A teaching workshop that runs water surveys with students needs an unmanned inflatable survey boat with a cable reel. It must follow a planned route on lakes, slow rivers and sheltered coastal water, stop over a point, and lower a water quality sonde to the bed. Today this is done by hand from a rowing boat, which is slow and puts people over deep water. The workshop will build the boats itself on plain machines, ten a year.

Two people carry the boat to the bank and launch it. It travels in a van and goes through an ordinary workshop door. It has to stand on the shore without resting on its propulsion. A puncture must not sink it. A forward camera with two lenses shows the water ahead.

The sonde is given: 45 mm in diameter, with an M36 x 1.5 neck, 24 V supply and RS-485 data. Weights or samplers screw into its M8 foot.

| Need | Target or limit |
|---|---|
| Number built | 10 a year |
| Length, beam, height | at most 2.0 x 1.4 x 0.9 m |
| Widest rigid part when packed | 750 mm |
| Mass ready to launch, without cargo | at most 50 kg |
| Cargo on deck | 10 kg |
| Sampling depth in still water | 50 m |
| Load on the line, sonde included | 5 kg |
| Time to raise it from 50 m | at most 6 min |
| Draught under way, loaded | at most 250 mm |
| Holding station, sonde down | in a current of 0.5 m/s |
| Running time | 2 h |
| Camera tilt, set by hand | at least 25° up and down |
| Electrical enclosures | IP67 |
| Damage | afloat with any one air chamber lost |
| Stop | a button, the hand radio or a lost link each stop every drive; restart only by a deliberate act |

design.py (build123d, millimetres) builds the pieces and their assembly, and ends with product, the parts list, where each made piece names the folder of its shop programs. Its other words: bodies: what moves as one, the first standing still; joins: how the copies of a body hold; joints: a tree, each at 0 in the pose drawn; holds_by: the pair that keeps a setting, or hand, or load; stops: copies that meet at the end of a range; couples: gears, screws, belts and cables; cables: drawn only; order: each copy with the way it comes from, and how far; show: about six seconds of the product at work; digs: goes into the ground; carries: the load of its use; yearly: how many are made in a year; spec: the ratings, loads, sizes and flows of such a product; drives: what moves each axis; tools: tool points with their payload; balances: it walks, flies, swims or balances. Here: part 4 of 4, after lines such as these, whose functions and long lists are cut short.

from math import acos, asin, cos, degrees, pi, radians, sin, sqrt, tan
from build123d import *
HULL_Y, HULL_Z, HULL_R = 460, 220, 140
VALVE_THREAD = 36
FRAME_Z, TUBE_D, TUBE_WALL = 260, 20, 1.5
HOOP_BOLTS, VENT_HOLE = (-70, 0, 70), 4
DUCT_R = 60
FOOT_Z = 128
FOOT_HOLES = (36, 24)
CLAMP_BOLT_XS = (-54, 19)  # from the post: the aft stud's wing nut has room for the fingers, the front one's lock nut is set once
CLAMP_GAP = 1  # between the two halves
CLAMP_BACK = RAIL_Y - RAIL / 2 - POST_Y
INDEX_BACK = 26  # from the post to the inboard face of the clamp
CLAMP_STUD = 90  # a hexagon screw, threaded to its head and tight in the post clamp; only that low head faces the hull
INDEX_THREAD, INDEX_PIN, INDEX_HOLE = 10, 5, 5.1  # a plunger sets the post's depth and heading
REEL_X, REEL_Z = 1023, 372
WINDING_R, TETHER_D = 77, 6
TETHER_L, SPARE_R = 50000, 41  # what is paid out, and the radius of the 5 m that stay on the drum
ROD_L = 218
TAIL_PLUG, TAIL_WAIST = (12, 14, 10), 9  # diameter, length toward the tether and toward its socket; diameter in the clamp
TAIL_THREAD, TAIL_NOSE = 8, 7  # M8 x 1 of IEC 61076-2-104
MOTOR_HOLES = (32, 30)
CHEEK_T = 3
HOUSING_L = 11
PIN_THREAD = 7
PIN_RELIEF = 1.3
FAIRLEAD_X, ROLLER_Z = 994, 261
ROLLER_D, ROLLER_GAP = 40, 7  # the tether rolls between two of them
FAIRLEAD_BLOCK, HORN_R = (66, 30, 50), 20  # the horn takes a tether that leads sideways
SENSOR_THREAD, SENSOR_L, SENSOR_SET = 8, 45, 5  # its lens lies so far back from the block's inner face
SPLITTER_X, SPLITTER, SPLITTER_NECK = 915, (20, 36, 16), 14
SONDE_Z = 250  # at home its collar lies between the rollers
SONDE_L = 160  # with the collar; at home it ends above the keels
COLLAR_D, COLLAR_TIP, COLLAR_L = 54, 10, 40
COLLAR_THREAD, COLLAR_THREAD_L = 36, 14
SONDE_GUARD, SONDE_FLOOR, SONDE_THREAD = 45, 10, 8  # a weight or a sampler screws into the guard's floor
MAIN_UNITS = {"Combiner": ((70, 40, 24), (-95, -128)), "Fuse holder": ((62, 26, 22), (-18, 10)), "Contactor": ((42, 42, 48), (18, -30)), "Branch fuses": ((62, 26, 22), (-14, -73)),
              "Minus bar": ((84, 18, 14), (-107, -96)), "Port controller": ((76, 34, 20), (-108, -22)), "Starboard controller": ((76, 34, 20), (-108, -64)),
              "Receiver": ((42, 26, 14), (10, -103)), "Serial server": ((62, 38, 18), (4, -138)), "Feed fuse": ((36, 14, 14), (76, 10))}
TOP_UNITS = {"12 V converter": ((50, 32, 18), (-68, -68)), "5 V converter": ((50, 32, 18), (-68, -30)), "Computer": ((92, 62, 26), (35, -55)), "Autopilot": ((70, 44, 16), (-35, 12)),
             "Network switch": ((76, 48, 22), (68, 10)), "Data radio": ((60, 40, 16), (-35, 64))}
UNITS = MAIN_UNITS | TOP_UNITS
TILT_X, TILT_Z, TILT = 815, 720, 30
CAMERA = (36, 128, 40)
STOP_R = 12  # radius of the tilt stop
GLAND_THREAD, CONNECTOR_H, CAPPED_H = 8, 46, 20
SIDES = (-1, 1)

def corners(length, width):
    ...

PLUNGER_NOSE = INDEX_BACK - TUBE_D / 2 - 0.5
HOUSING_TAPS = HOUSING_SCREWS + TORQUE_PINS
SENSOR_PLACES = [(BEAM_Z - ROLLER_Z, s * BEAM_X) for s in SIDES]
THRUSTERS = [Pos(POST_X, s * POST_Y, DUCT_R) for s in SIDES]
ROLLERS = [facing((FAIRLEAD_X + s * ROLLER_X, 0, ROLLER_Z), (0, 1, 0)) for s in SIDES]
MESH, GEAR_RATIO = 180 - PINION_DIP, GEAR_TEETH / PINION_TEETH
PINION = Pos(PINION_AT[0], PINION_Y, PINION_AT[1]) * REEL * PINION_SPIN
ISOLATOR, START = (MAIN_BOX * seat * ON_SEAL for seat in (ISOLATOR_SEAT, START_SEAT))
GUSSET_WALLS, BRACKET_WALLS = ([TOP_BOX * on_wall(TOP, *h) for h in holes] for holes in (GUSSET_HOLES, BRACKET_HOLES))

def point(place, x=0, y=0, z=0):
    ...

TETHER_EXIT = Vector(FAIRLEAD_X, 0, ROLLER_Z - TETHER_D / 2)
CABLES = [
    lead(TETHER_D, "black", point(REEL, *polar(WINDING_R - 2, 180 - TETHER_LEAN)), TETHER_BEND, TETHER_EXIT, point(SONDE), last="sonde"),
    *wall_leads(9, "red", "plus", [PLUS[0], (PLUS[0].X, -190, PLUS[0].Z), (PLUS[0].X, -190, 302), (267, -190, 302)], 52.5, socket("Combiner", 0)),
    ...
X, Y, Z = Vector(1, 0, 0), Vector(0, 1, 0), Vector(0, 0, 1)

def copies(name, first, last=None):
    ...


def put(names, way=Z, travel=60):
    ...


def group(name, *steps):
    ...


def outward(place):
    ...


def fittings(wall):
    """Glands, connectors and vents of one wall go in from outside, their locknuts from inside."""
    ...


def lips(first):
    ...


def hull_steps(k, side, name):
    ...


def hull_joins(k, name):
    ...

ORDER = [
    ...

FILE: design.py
    *[group(f"fairlead end {k}", put(f"Fairlead block-{k}"), put(copies("Roller pin", 2 * k - 1, 2 * k), -side * Y),
            put([f"Home sensor-{k}", f"Home emitter-{k}"], side * Y), put([f"Sensor nut-{k}", f"Sensor nut-{k + 2}"], side * Y)) for k, side in enumerate(SIDES, 1)],
    group("fairlead", put("@fairlead end 1"), put(copies("Fairlead roller", 1, 2), Y), put("@fairlead end 2", Y)),
    put("@fairlead", -Z), put(copies("Fairlead screw", 1, 4)), put("Sensor splitter-1", -Z), put("Splitter nut-1"),
    *[step for k, side in enumerate(SIDES, 1) for step in (
        group(f"thruster {k}", put(f"Foot plate-{k}"), put(f"Post-{k}"), put([f"Thruster-{k}", ("Starboard propeller-1", "Port propeller-1")[k - 1]], -Z), put(copies("Thruster screw", 4 * k - 3, 4 * k))),
        group(f"index clamp {k}", put(f"Index clamp-{k}"), put(f"Index plunger-{k}", -side * Y)),
        put(copies("Crush sleeve", 2 * k - 1, 2 * k), side * Y), put(f"Post clamp-{k}"), put(copies("Clamp washer", 2 * k - 1, 2 * k), side * Y), put(copies("Clamp stud", 2 * k - 1, 2 * k), side * Y, 100),
        put(f"@thruster {k}", -Z, 450), put(f"@index clamp {k}", -side * Y), put(copies("Clamp washer", 2 * k + 3, 2 * k + 4), -side * Y),
        put([f"Clamp nut-{k}", f"Clamp lock nut-{k}"], -side * Y), put(f"Post plug-{k}"))],
    group("lead flange", put("Lead flange-1"), put("Tether plug-1", -Y), put("Plug clamp-1", -Y), put(copies("Plug clamp screw", 1, 2), Y), put(copies("Plug clamp nut", 1, 2), -Y)),
    group("drum", put("Drum core-1"), put("Drum hub-1", -Y), put("Drum hub-2", Y), put("@lead flange", -Y), put("Drum flange-1", Y), put("Drum gear-1", Y),
          put(copies("Tie rod", 1, 3), Y, 230), *[put(copies(name, first, first + 2), way) for first, way in ((1, -Y), (4, Y)) for name in ("Tie rod washer", "Tie rod nut")],
          {"put": ["Tether-1"], "in_place": "wound"}),
    group("shaft", put("Reel shaft-1"), put("Key-1", X)),
    *[group(f"bearing {k}", put(f"Bearing housing-{k}"), put([f"Bearing outer ring-{k}", f"Bearing inner ring-{k}"], -side * Y)) for k, side in enumerate(SIDES, 1)],
    group("ring side", put("Ring cheek-1"), put("@bearing 1", -Y), put(copies("Housing screw", 1, 4), Y), put(copies("Torque pin", 1, 2), -Y)),
    group("drive side", put("Drive cheek-1"), put("@bearing 2", Y), put(copies("Housing screw", 5, 8), -Y), put(["Gearmotor-1", "Gearmotor shaft-1"], Y), put(copies("Gearmotor screw", 1, 4), -Y),
          put("Pinion key-1", point(PINION, 1) - point(PINION), 20), put("Pinion-1", -Y), put("Pinion set screw-1", point(PINION, 1) - point(PINION), 20),
          put("Gear guard-1", -Y), put(copies("Guard screw", 1, 3), Y)),
    group("reel", put("@drum"), put("@shaft", -Y, 260), put("Gear spacer-1", Y), put("Lead spacer-1", -Y, 70), put("@drive side", Y), put("@ring side", -Y), put("Shaft washer-1", Y), put("Shaft screw-1", Y),
          put("Ring sleeve-1", -Y, 90), put("Sleeve set screw-1"), put(["Slip ring-1", "Slip ring rotor-1"], -Y), put("Rotor set screw-1"), put("Lead socket-1")),
    put("@reel", Z, 400), put(copies("Cheek bolt", 1, 4), -Z), put(copies("Cheek nut", 1, 4), Z, 12), put("Sonde collar-1", -Z), put("Sonde-1", -Z),
    group("winch lid", put("Winch lid-1"), put("Winch gasket-1", -X), *fittings("face")),
    group("winch box", put("Winch box-1"), put(copies("Winch box insert", 1, 2), -Z), *fittings("winch"), put("Winch board-1", X), put(copies("Winch board screw", 1, 4), X),
          put("@winch lid", X), put(copies("Screw seal", 1, 4), X), put(copies("Winch lid screw", 1, 4), X)),
    put("@winch box", Z, 400), put(copies("Winch box bolt", 1, 2), -Z),
    group("main box", put("Main box-1"), *fittings("main")),
    group("main tray", put("Main tray-1"), put([f"{name}-1" for name in MAIN_UNITS] + ["Battery pack-2"] + copies("Socket cap", 3, 4) + copies("Board spacer", 1, 4)), put("Power board-1"),
          put(copies("Module screw", 1, 2 * len(MAIN_UNITS)) + copies("Pack screw", 1, 4) + copies("Power board screw", 1, 4))),
    group("main lid", put("Main lid-1"), put("Main gasket-1", -Z), *lips(1), *fittings("lid"), put("Isolator seal-2"), put("Start switch-1"),
          put(copies("Wall bolt seal", 1, 6), -Z), put(copies("Pack stud", 1, 4) + copies("Lug bolt", 1, 2), -Z), put(copies("Stud nut", 1, 4) + copies("Lug nut", 5, 6))),
    put("@main box", Z, 400), put(copies("Floor seal", 1, 4), Z, 400), put("@main tray", Z, 400), put(copies("Pillar seal", 1, 4), Z, 400), put(copies("Pillar", 1, 4), Z, 400), put(copies("Box bolt", 1, 4), -Z),
    put("Isolator seal-1", outward(ISOLATOR)), put("Isolator-1", outward(ISOLATOR)),
    put(copies("Wall bolt seal", 7, 8), -outward(ISOLATOR), 20), put(copies("Lug bolt", 3, 4), -outward(ISOLATOR), 20), put(copies("Lug nut", 7, 8), outward(ISOLATOR)),
    put("@main lid", Z, 300), put(copies("Sealing washer", 1, 4)), put(copies("Lid screw", 1, 4)),
    put(["Battery pack-1", "Charge cap-1", *copies("Socket cap", 1, 2)]), put(copies("Lug nut", 1, 4)),
    group("stop box", put("Stop box-1"), put("Stop button seal-1", -Z), put("Stop button-1", -Z), put("Stop button nut-1", Z, 90), *fittings("stop"), put("Stop gasket-1")),
    group("camera", put("Camera bracket-1"), put("Camera yoke-1"), put(copies("Yoke bolt", 1, 2)), put(copies("Yoke nut", 1, 2), -Z), put(["Camera-1", *copies("Camera window", 1, 2)], X),
          put(copies("Friction washer", 1, 2), X), put("Tilt stop-1", -Y), put("Clamp knob-1", -Y), put("Clamp knob-2", Y)),
    group("top box", put("Top box-1"), *fittings("top"), put("Bracket seal-1", X), put("@camera", X),
          *[step for k, wall in enumerate(BRACKET_WALLS, 1) for step in (
              put(f"Wall bolt seal-{k + 8}", -outward(wall), 20), put(f"Bracket bolt-{k}", -outward(wall), 20), put(f"Bracket nut-{k}", outward(wall), 12))],
          *[step for k, wall in enumerate(GUSSET_WALLS, 1) for step in (
              put(f"Gusset seal-{k}", outward(wall)), put(f"Gusset-{k}", outward(wall)),
              put(f"Wall bolt seal-{k + 10}", -outward(wall), 20), put(f"Gusset bolt-{k + 2}", -outward(wall), 20), put(f"Gusset nut-{k + 2}", outward(wall)))]),
    group("top tray", put("Top tray-1"), put([f"{name}-1" for name in TOP_UNITS]), put(copies("Module screw", 2 * len(MAIN_UNITS) + 1, 2 * len(UNITS))),
          put("Compass stand-1"), put(copies("Stand screw", 1, 4)), put("Satellite receiver-1"), put(copies("Compass screw", 1, 2))),
    group("top lid", put("Top lid-1"), put("Top gasket-1", -Z), *lips(5)),
    group("roof", put("Roof-1"), put("@stop box", -Z), put(copies("Screw seal", 5, 6)), put(copies("Stop box screw", 1, 2)), put("@top box"),
          put(copies("Floor seal", 5, 8), Z, 150), put("@top tray", Z, 150), put(copies("Pillar seal", 5, 8), Z, 150), put(copies("Pillar", 5, 8), Z, 150), put(copies("Box bolt", 5, 8), -Z),
          put(copies("Gusset bolt", 1, 2)), put(copies("Gusset nut", 1, 2), -Z), put("@top lid", Z, 80), put(copies("Sealing washer", 5, 8)), put(copies("Lid screw", 5, 8))),
    put("@roof", Z, 150), put(copies("Roof bolt", 1, 6)), put(copies("Roof nut", 1, 6), -Z, 15),
    *hull_steps(1, -1, "starboard"), *hull_steps(2, 1, "port"), put("@starboard hull", -Y, 80), put("@port hull", Y, 80), put(copies("Mount bolt", 1, 6), Z, 40), put(copies("Mount nut", 1, 6), -Z, 15),
]

YELLOW, PALE, CREAM, BLACK = "#f7c000 plastic", "#dadcd8 plastic", "#e8dcb4 plastic", "black plastic"
STAINLESS, SHEET, BAR, ACETAL = "stainless steel 316", "aluminium 5052-H32", "aluminium 6061-T6", "acetal (POM)"
MADE = {
    ("fabric", YELLOW): ["Hull tube", "Seam strap", "Left bow panel", "Right bow panel", "Baffle", "Valve doubler", "Hull pad", "Wide pad"],
    ("fabric", BLACK): ["Large stern band", "Middle stern band", "Small stern band", "Stern cap"],
    ("PVC", BLACK): ["Nose cone"],
    ("PVC", "#30343c plastic"): ["Bow cap"],
    (STAINLESS, "stainless steel"): ["Saddle", "Saddle eye", "Wide saddle", "Spigot", "Side rail", "Cross tube", "Reel tube", "Roof hoop", "Post", "Foot plate", "Reel shaft", "Gear spacer", "Lead spacer",
                                     "Ring sleeve", "Torque pin", "Pinion", "Crush sleeve", "Bolt bush", "Bolt tab"],
    (SHEET, "aluminium"): ["Deck", "Ring cheek", "Drive cheek", "Main tray", "Top tray"],
    (SHEET, "#e2e6e8 paint"): ["Roof"],
    (SHEET, "black paint"): ["Camera yoke"],
    (BAR, "aluminium"): ["Post clamp", "Index clamp", "Bearing housing", "Drum core", "Drum hub", "Pillar"],
    (ACETAL, CREAM): ["Drum flange", "Lead flange", "Drum gear", "Fairlead block", "Fairlead roller"],
    ("ASA", PALE): ["Main box", "Main lid", "Top box", "Top lid", "Lid lip", "Gusset", "Camera bracket", "Gear guard", "Compass stand"],
    ("ASA", CREAM): ["Plug clamp"],
    ("ASA", "#dadcd8 paint"): ["Winch box", "Winch lid", "Stop box"],
    ("foam", "black rubber"): ["Main gasket", "Top gasket", "Winch gasket", "Stop gasket"],
    ("rubber EPDM", "grey rubber"): ["Gusset seal", "Bracket seal", "Isolator seal"],
    ("FR4", "green plastic"): ["Power board", "Winch board"],
}
STANDARD = {  # all of A4 stainless; a screw or stud that has no lock nut gets medium threadlocker, unless it goes into plastic
    "ISO4762 M3x6": ["Tilt stop"], "ISO4762 M3x8": ["Module screw", "Stand screw"], "ISO4762 M3x12": ["Power board screw"], "ISO4762 M4x8": ["Pack screw"], "ISO4762 M4x12": ["Thruster screw"],
    "ISO4762 M5x20": ["Box bolt", "Cheek bolt"], "ISO4762 M5x30": ["Mount bolt"], "ISO4762 M6x12": ["Shaft screw"], "ISO10642 M4x25": ["Plug clamp screw"],
    "ISO7380 M4x10": ["Housing screw", "Gearmotor screw"], "ISO7380 M4x12": ["Yoke bolt"], "ISO7380 M4x16": ["Lug bolt", "Gusset bolt", "Bracket bolt"], "ISO7380 M4x20": ["Pack stud"],
    "ISO7380 M5x10": ["Winch box bolt"], "ISO7380 M5x16": ["Lid screw", "Fairlead screw", "Deck bolt"], "ISO7380 M5x30": ["Roof bolt"],
    "ISO4026 M4x4": ["Sleeve set screw"], "ISO4026 M4x6": ["Rotor set screw"], "ISO4026 M5x6": ["Pinion set screw"], f"ROD M5x{ROD_L}": ["Tie rod"], f"ISO4017 M6x{CLAMP_STUD}": ["Clamp stud"],
    "TAPPING 2.9x9.5": ["Winch board screw"], "TAPPING 2.9x13": ["Guard screw", "Stop box screw", "Compass screw"], "TAPPING 2.9x16": ["Winch lid screw"], "ISO7089 M6": ["Clamp washer"],
    "ISO4032 M4": ["Stud nut"], "ISO10511 M4": ["Lug nut", "Gusset nut", "Bracket nut", "Yoke nut", "Plug clamp nut"],
    "ISO7040 M5": ["Mount nut", "Aerial nut", "Deck nut", "Roof nut", "Cheek nut", "Tie rod nut"], "ISO7040 M6": ["Clamp lock nut"], "ISO2338 8x30": ["Roller pin"], "INSERT M5x8": ["Winch box insert"],
}
BONDED_SEALS = {3: ["Screw seal"], 4: ["Wall bolt seal"], 5: ["Floor seal", "Pillar seal", "Sealing washer"]}


def threaded(male, d, pitch, start, end):
    return {"male": male, "d": d, "pitch": pitch, "from": list(start), "to": list(end)}


def on_z(male, d, pitch, z0, z1):
    return [threaded(male, d, pitch, (0, 0, z0), (0, 0, z1))]


def bought(name, finish, material, grams, threads=()):
    return {"bought": name, "finish": finish, "material": material, "grams": grams, **({"threads": list(threads)} if threads else {})}


THRUSTER = "ducted brushless thruster 24 V 850 W 35 A, 98 N"
GEARMOTOR = "DC motor 24 V 60 W with self-locking worm gear 40:1, slip clutch set to 4 N m and Hall encoder on its output, 3.8 N m at 75 rpm, IP67"
PACK_UNIT = "lithium-ion battery pack 6S3P of 21700 power cells, 22.2 V 15 Ah 100 A, with protection, thermistor, sense lead, 100 A terminal fuse, touch-proof plugs and charge socket, IP67"
CODED = {"Lid supply": "T-coded, 12 A", "Lid signal": "A-coded, 12 poles, 1.5 A", "Lid network": "D-coded, 4 poles", "Lid stop": "B-coded, 4 A", "Main monitor": "C-coded, 3 poles"}  # no plug fits another's socket
SLIP_RING_UNIT = "slip ring capsule with open-ended leads, 4 ways, 2 A, IP67"
CAMERA_UNIT = "stereo network camera 12 V 5 W, IP67"
VALVE_UNIT = "inflatable boat valve with nut, 65 mm, with relief at 0.3 bar"
BOUGHT = {
    **{f"{side} {row} strip": bought("rubber rub strip profile 18 x 5, cut to length", "black rubber", "rubber", 160) for side in ("Starboard", "Port") for row in ("upper", "lower")},
    **{f"{side} strake": bought("rubber rub strake band 35 x 3, cut to length", "#f7c000 rubber", "rubber", 190) for side in ("Starboard", "Port")},
    "Keel strip": bought("rubber keel guard profile 88 x 2, cut to length", "black rubber", "rubber", 350),
    **{name: bought("polyurethane-coated seam tape 30 x 1, cut to length", YELLOW, "fabric", 23) for name in ("Top tape", "Keel tape")},
    "Baffle tape": bought("polyurethane-coated seam tape 55 x 1, cut to length", YELLOW, "fabric", 50),
    "Valve": bought(VALVE_UNIT, BLACK, ACETAL, 45, on_z(True, VALVE_THREAD, 3, HULL_R - 4, HULL_R - 32)),
    "Valve nut": bought(VALVE_UNIT, BLACK, ACETAL, 25, on_z(False, VALVE_THREAD, 3, HULL_R - 18, HULL_R - 4)),
    "Rail plug": bought("soft tube plug 25 x 25", BLACK, "TPE", 3),
    "Post plug": bought("soft tube plug 20", "grey plastic", "TPE", 2),
    "Index plunger": bought("spring index plunger M10 x 1, pin 5, with knob", "stainless steel", STAINLESS, 25, on_z(True, INDEX_THREAD, 1, 0, -PLUNGER_NOSE)),
    "Clamp nut": bought("self-locking wing nut M6 with nylon insert", "stainless steel", STAINLESS, 8, on_z(False, 6, 1, 0, 9)),
    "Aerial": bought("whip aerial 2.4 GHz with M5 stud", BLACK, "TPU", 25, on_z(True, 5, 0.8, -15, -35)),
    "Thruster": bought(THRUSTER, BLACK, ACETAL, 600, [threaded(False, 4, 0.7, (x, y, FOOT_Z - DUCT_R), (x, y, FOOT_Z - DUCT_R - 10)) for x, y in corners(*FOOT_HOLES)]),
    **{f"{side} propeller": bought(THRUSTER, "#40444c plastic", BAR, 200) for side in ("Starboard", "Port")},
    **{f"Bearing {ring} ring": bought("sealed ball bearing 6001-2RS, 12 x 28 x 8", "stainless steel", "stainless steel 420", grams) for ring, grams in (("outer", 15), ("inner", 6))},
    "Key": bought("parallel key DIN 6885 A 4 x 4 x 16", "stainless steel", STAINLESS, 2),
    "Pinion key": bought("parallel key DIN 6885 A 3 x 3 x 16", "stainless steel", STAINLESS, 1),
    "Shaft washer": bought("wide washer ISO 7093 M6", "stainless steel", STAINLESS, 3),
    "Tie rod washer": bought("wide washer ISO 7093 M5", "stainless steel", STAINLESS, 1.5),
    "Tether": bought("polyurethane tether cord 6 mm, 4 cores and aramid strength member of 1.5 kN, 55 m, wound", "#15151c rubber", "TPU", 1925),
    "Tether plug": bought("moulded plug M8 x 1, 4 poles, 2 A, IP68, anchored to the strength member", BLACK, "TPU", 6, on_z(True, TAIL_THREAD, 1, TAIL_PLUG[2] + TAIL_NOSE, TAIL_PLUG[2])),
    "Lead socket": bought("field-wireable socket M8 x 1 with screw terminals and cable gland, 4 poles, 4 A, IP67", BLACK, "PA6", 9, on_z(False, TAIL_THREAD, 1, 0, TAIL_NOSE + 1)),
    "Slip ring": bought(SLIP_RING_UNIT, "white plastic", "PC", 45),
    "Slip ring rotor": bought(SLIP_RING_UNIT, BLACK, "PC", 5),
    "Gearmotor": bought(GEARMOTOR, "#50545a paint", "aluminium A380", 820, [threaded(False, 4, 0.7, (x, y, 0), (x, y, 10)) for x, y in corners(*MOTOR_HOLES)]),
    "Gearmotor shaft": bought(GEARMOTOR, "stainless steel", "stainless steel 420", 30),
    **{name: bought(f"through-beam {end}, infrared, M8 x 1, 24 V 12 mA, beam 2 mm, IP69K", "stainless steel", STAINLESS, 12, on_z(True, SENSOR_THREAD, 1, 0, SENSOR_L))
       for name, end in (("Home sensor", "sensor with light-on PNP output"), ("Home emitter", "emitter"))},
    "Sensor nut": bought("sensor nut M8 x 1", "stainless steel", STAINLESS, 3, on_z(False, SENSOR_THREAD, 1, 0, 4)),
    "Sensor splitter": bought("sensor splitter, 4 keyed sockets wired in parallel, neck M12 x 1, IP68", BLACK, "PA6", 20, on_z(True, 12, 1, 0, SPLITTER_NECK)),
    "Splitter nut": bought("sensor nut M12 x 1", "stainless steel", STAINLESS, 4, on_z(False, 12, 1, 0, 4)),
    "Sonde collar": bought("potted tether termination with wet plug, M36 x 1.5, 1 kN", BLACK, ACETAL, 110, on_z(False, COLLAR_THREAD, 1.5, -COLLAR_L, COLLAR_THREAD_L + 1 - COLLAR_L)),
    "Sonde": bought("water quality sonde 45 mm, 24 V 1 W, RS-485, 60 m depth", "#2a4a78 plastic", ACETAL, 690,
                    on_z(True, COLLAR_THREAD, 1.5, -COLLAR_L, COLLAR_THREAD_L - COLLAR_L) + on_z(False, SONDE_THREAD, 1.25, -SONDE_L, SONDE_FLOOR - SONDE_L)),
    "Gland": {"bought": "GLAND M12", "finish": BLACK},
    "Large gland": {"bought": "GLAND M16", "finish": BLACK},
    **{name: bought("nylon gland locknut M12 x 1.5", BLACK, "PA6", 1, on_z(False, 12, 1.5, 0, 4)) for name in ("Gland nut", "Connector nut", "Vent nut")},
    **{name: bought("nylon gland locknut M16 x 1.5", BLACK, "PA6", 2, on_z(False, 16, 1.5, 0, 5)) for name in ("Large gland nut", "Large connector nut")},
    **{name: bought("EPDM gland washer 12 x 16 x 1", "black rubber", "rubber EPDM", 0.1) for name in ("Gland seal", "Connector seal", "Vent seal")},
    **{name: bought("EPDM gland washer 16 x 20 x 1", "black rubber", "rubber EPDM", 0.15) for name in ("Large gland seal", "Large connector seal")},
    **{f"{name} connector": bought(f"panel connector with its screw plug, {coding}, M12 x 1.5, IP67", BLACK, "PA6", 25, on_z(True, 12, 1.5, 0, -GLAND_THREAD)) for name, coding in CODED.items()},
    "Main charge connector": bought("panel connector with its screw cap, L-coded, 16 A, M12 x 1.5, IP67", BLACK, "PA6", 15, on_z(True, 12, 1.5, 0, -GLAND_THREAD)),
    "Winch supply connector": bought("panel connector with its angled plug, S-coded, 12 A, M12 x 1.5, IP67", "#e01818 plastic", "PA6", 30, on_z(True, 12, 1.5, 0, -GLAND_THREAD)),
    **{f"Main {pole} connector": bought(f"touch-proof panel connector with its plug, keyed {pole}, pin 6, 100 A, M16 x 1.5, IP67", finish, "PA6", 40, on_z(True, 16, 1.5, 0, -GLAND_THREAD))
       for pole, finish in (("plus", "#e01818 plastic"), ("minus", BLACK))},
    "Vent": bought("membrane vent M12 x 1.5, IP68", BLACK, "PA6", 3, on_z(True, 12, 1.5, 0, -GLAND_THREAD - 1)),
    # A bonded seal is a stainless ring with a rubber lip in its bore; it is drawn as one ring
    **{name: bought(f"bonded seal M{d}, stainless with NBR lip", "stainless steel", STAINLESS, 0.3) for d, names in BONDED_SEALS.items() for name in names},
    "Friction washer": {"bought": "NYLON M5"},
    "Board spacer": bought("nylon spacer 3.2 x 6 x 6", "white plastic", "PA6", 0.2),
    "Battery pack": bought(PACK_UNIT, "#ff5a08 plastic", "PC", 3000),
    "Charge cap": bought(PACK_UNIT, "#c01020 plastic", "TPE", 1),
    "Socket cap": bought(PACK_UNIT, BLACK, "TPE", 1),
    "Combiner": bought("ideal-diode battery combiner 32 V, 2 x 100 A, with covered terminals", "black paint", BAR, 150),
    "Isolator": bought("battery isolator switch 48 V 100 A, M6 studs with insulating boots, IP67", "#c01020 plastic", "PA6", 150),
    "Start switch": bought("spring-return rotary switch in a surface case, one make contact, 24 V 1 A, IP67", "#f0d840 plastic", "PA6", 90),
    "Fuse holder": bought("bolt-down fuse 32 V 100 A in its holder", BLACK, "PBT-GF30", 60),
    "Branch fuses": bought("two bolt-down fuses 32 V 40 A in a twin holder", BLACK, "PBT-GF30", 70),
    "Feed fuse": bought("blade fuse 32 V 10 A in its holder", BLACK, "PA6", 12),
    "Contactor": bought("sealed contactor 100 A with mirror contact, coil 24 V 3 W", BLACK, "PBT-GF30", 110),
    "Minus bar": bought("terminal bus bar 100 A, 6 studs", "brass", "brass C260", 90),
    **{f"{side} controller": bought("reversing brushless motor controller 26 V 60 A, with current limit, coasting", "#2850a0 paint", BAR, 90) for side in ("Starboard", "Port")},
    "Receiver": bought("radio control receiver 2.4 GHz, 5 V 0.5 W, with fail-safe output and start output", BLACK, "ABS", 20),
    "Serial server": bought("RS-485 to Ethernet serial server 24 V 2 W", "grey plastic", "ABS", 45),
    "12 V converter": bought("DC converter 24 V to 12 V 5 A", "aluminium", BAR, 60),
    "5 V converter": bought("DC converter 24 V to 5 V 5 A", "aluminium", BAR, 60),
    "Computer": bought("single-board computer in a heat sink case, 5 V 7 W", "#303438 paint", BAR, 160),
    "Autopilot": bought("autopilot module with inertial sensor, 5 V 2 W", BLACK, "ABS", 45),
    "Network switch": bought("network switch module in an aluminium case, 5 ports, 12 V 2 W, with power output", "grey paint", BAR, 110),
    "Data radio": bought("data radio module 5.8 GHz, 12 V 5 W", "white plastic", "ABS", 60),
    "Satellite receiver": bought("satellite receiver with compass, 5 V 0.5 W", BLACK, "ABS", 35),
    "Stop button": bought("latching emergency stop button 22 mm, 24 V 3 A, IP67", "#c81840 plastic", "PA6", 45, on_z(True, 22, 1, 0, -14)),
    "Stop button seal": bought("EPDM panel washer 22 x 29 x 1", "black rubber", "rubber EPDM", 0.3),
    "Stop button nut": bought("panel nut M22 x 1", "nickel", "brass C360", 6, on_z(False, 22, 1, 0, 4)),
    "Camera": bought(CAMERA_UNIT, "black paint", BAR, 280, [*[threaded(False, 5, 0.8, (0, s * CAMERA[1] / 2, 0), (0, s * (CAMERA[1] / 2 - 10), 0)) for s in SIDES],
                                                           threaded(False, 3, 0.5, (0, -CAMERA[1] / 2, STOP_R), (0, 8 - CAMERA[1] / 2, STOP_R))]),
    "Camera window": bought(CAMERA_UNIT, "#e6eef4 plastic", "glass", 2),
    "Clamp knob": bought("star knob with M5 x 12 stud", BLACK, "PA6", 6, on_z(True, 5, 0.8, 0, -12)),
}

CUT_THREADS = {
    "Torque pin": on_z(True, 4, 0.7, -PIN_THREAD, -PIN_RELIEF),
    "Post clamp": [threaded(False, 6, 1, (x, -CLAMP_BACK, 0), (x, -CLAMP_GAP / 2, 0)) for x in CLAMP_BOLT_XS],
    "Index clamp": [threaded(False, INDEX_THREAD, 1, (0, -INDEX_BACK, 0), (0, -TUBE_D / 2, 0))],
    "Fairlead block": [threaded(False, SENSOR_THREAD, 1, (FAIRLEAD_BLOCK[1], *place), (SENSOR_SET, *place)) for place in SENSOR_PLACES],
    "Bearing housing": [threaded(False, 4, 0.7, (x, y, CHEEK_T), (x, y, HOUSING_L)) for x, y in HOUSING_TAPS],
}
PAY_OUT = round(radians((WINDING_R + SPARE_R) / 2), 3)  # mm of tether a degree at the mean radius; it truly falls as the drum empties
REEL_RANGE = round(TETHER_L / PAY_OUT)
SHORT_CAST = 300
TABBED_TUBES = [tube for tube in (*copies("Cross tube", 1, 2), "Reel tube-1", "Reel tube-1", "Cross tube-3") for _ in SIDES]
BUSHED_TUBES = copies("Roof hoop", 1, 2) * len(HOOP_BOLTS)

product = {
    "name": "Inflatable catamaran survey boat with cable reel",
    "yearly": 10,
    "pieces": {
        **{name: {"folder": name.lower().replace(" ", "_"), "material": material, "finish": finish, **({"threads": CUT_THREADS[name]} if name in CUT_THREADS else {})}
           for (material, finish), names in MADE.items() for name in names},
        **{name: {"bought": size, "finish": "stainless steel"} for size, names in STANDARD.items() for name in names},
        **BOUGHT,
    },
    "bodies": {
        "frame": ["Side rail-1"],
        "starboard propeller": ["Starboard propeller-1"],
        "port propeller": ["Port propeller-1"],
        "drum": ["Reel shaft-1", "Key-1", "Drum core-1", *copies("Drum hub", 1, 2), "Drum flange-1", "Lead flange-1", "Drum gear-1", *copies("Tie rod", 1, 3), *copies("Tie rod washer", 1, 6),
                 *copies("Tie rod nut", 1, 6), "Tether-1", "Gear spacer-1", "Lead spacer-1", *copies("Bearing inner ring", 1, 2), "Shaft washer-1", "Shaft screw-1",
                 "Ring sleeve-1", "Sleeve set screw-1", "Rotor set screw-1", "Slip ring rotor-1",
                 "Tether plug-1", "Lead socket-1", "Plug clamp-1", *copies("Plug clamp screw", 1, 2), *copies("Plug clamp nut", 1, 2)],
        "pinion": ["Gearmotor shaft-1", "Pinion-1", "Pinion key-1", "Pinion set screw-1"],
        "aft roller": ["Fairlead roller-1"],
        "front roller": ["Fairlead roller-2"],
        "sonde": ["Sonde collar-1", "Sonde-1"],
        "camera": ["Camera-1", *copies("Camera window", 1, 2), *copies("Friction washer", 1, 2), *copies("Clamp knob", 1, 2), "Tilt stop-1"],
    },
    "joins": [
        # The hulls' glue is two-part polyurethane; all welds are TIG fillets. Each post is held by its plunger and by the wing nut of its split clamp.
        *hull_joins(1, "Starboard"), *hull_joins(2, "Port"),
        *[[f"Bolt tab-{k}", tube, "weld"] for k, tube in enumerate(TABBED_TUBES, 1)],
        *[[f"Bolt bush-{k}", tube, "weld"] for k, tube in enumerate(BUSHED_TUBES, 1)],
        *[[tube, f"Side rail-{k}", "weld"] for k in (1, 2) for tube in (*copies("Cross tube", 1, 3), "Reel tube-1", f"Roof hoop-{k}")],
        *[[f"{a}-{k}", f"{b}-{k}", how] for k in (1, 2) for a, b, how in (("Post", "Foot plate", "weld"), ("Post plug", "Post", "press"), ("Bearing outer ring", "Bearing housing", "press"))],
        *[[f"Rail plug-{k + 1}", f"Side rail-{k % 2 + 1}", "press"] for k in range(4)],
        *[[f"{box} gasket-1", f"{box} lid-1", "glue"] for box in ("Main", "Top", "Winch")],
        ["Stop gasket-1", "Stop box-1", "glue"],
        *[[lip, f"{box} lid-1", "glue"] for box, first in (("Main", 1), ("Top", 5)) for lip in copies("Lid lip", first, first + 3)],
        *[[insert, "Winch box-1", "press"] for insert in copies("Winch box insert", 1, 2)],
        *[[pin, f"Fairlead block-{k}", "press"] for k in (1, 2) for pin in copies("Roller pin", 2 * k - 1, 2 * k)],
        *[[cap, f"Battery pack-{k}", "press"] for k in (1, 2) for cap in copies("Socket cap", 2 * k - 1, 2 * k)],
        ["Charge cap-1", "Battery pack-1", "press"],
        ["Tether-1", "Drum core-1", "linked"],
    ],
    "joints": [  # a post is pinned down to run or up to land; that is no axis, and is not listed
        *[{"name": f"{name} propeller", "type": "hinge", "on": "frame", "moves": f"{name} propeller", "at": list(point(place)), "axis": [1, 0, 0]} for name, place in zip(("starboard", "port"), THRUSTERS)],
        {"name": "reel", "type": "hinge", "on": "frame", "moves": "drum", "at": [REEL_X, 0, REEL_Z], "axis": [0, -1, 0], "range": [0, REEL_RANGE]},
        {"name": "pinion", "type": "hinge", "on": "frame", "moves": "pinion", "at": list(point(PINION)), "axis": [0, -1, 0]},
        *[{"name": f"{name} roller", "type": "hinge", "on": "frame", "moves": f"{name} roller", "at": list(point(place)), "axis": [0, 1, 0]} for name, place in zip(("aft", "front"), ROLLERS)],
        {"name": "tether", "type": "cord", "on": "frame", "moves": "sonde", "at": list(TETHER_EXIT), "axis": [0, 0, -1], "range": [0, TETHER_L]},
        {"name": "camera tilt", "type": "hinge", "on": "frame", "moves": "camera", "at": [TILT_X, 0, TILT_Z], "axis": [0, 1, 0], "range": [-TILT, TILT], "holds_by": ["Friction washer-1", "Camera yoke-1"]},
    ],
    "stops": [{"joint": "camera tilt", "at": s * TILT, "between": ["Tilt stop-1", "Camera yoke-1"]} for s in SIDES],
    "couples": [
        {"follows": "pinion", "drive": "reel", "ratio": -GEAR_RATIO, "between": ["Pinion-1", "Drum gear-1"]},
        {"follows": "tether", "drive": "reel", "ratio": PAY_OUT, "drum": "Tether-1"},
    ],
    "drives": [
        *[{"joint": f"{name} propeller", "by": [f"Thruster-{k}", f"{name.title()} propeller-1"], "rated": 0.9, "peak": 1.2, "speed": 28800} for k, name in enumerate(("starboard", "port"), 1)],
        {"joint": "reel", "by": ["Gearmotor-1", "Gearmotor shaft-1"], "rated": 9, "peak": 10, "speed": 165, "brake": True},  # no brake is fitted: the worm locks itself
    ],
    "tools": [{"on": "Sonde-1", "at": [FAIRLEAD_X, 0, SONDE_Z - SONDE_L], "payload_kg": 4.2}],  # with the sonde's own weight, 50 N on the tether
    "balances": True,  # it floats
    "digs": ["Sonde-1"],  # it goes down into the water, not into the ground
    "carries": [{"on": ["Deck-1"], "newtons": 100}],
    "cables": CABLES,
    "order": ORDER,
    "show": [
        {"move": {"starboard propeller": 1080, "port propeller": -1080, "camera tilt": -15}, "seconds": 1.5, "steady": True},
        {"move": {"starboard propeller": 1440, "port propeller": -720, "camera tilt": 28}, "seconds": 1},
        {"move": {"reel": SHORT_CAST, "aft roller": round(degrees(SHORT_CAST * PAY_OUT / (ROLLER_D / 2)))}, "seconds": 2},
        {"move": {"reel": 0, "aft roller": 0, "camera tilt": 0}, "seconds": 2},
    ],
    "spec": {"grams": 40000, "size": [1740, 1210, 780], "volts": 22.2, "watts": 250, "ip": 67, "run_hours": 2,
             "loads": [{"joint": "reel", "newton_metres": 4}, {"in": "Hull tube-1", "bar": 0.25}]},
}
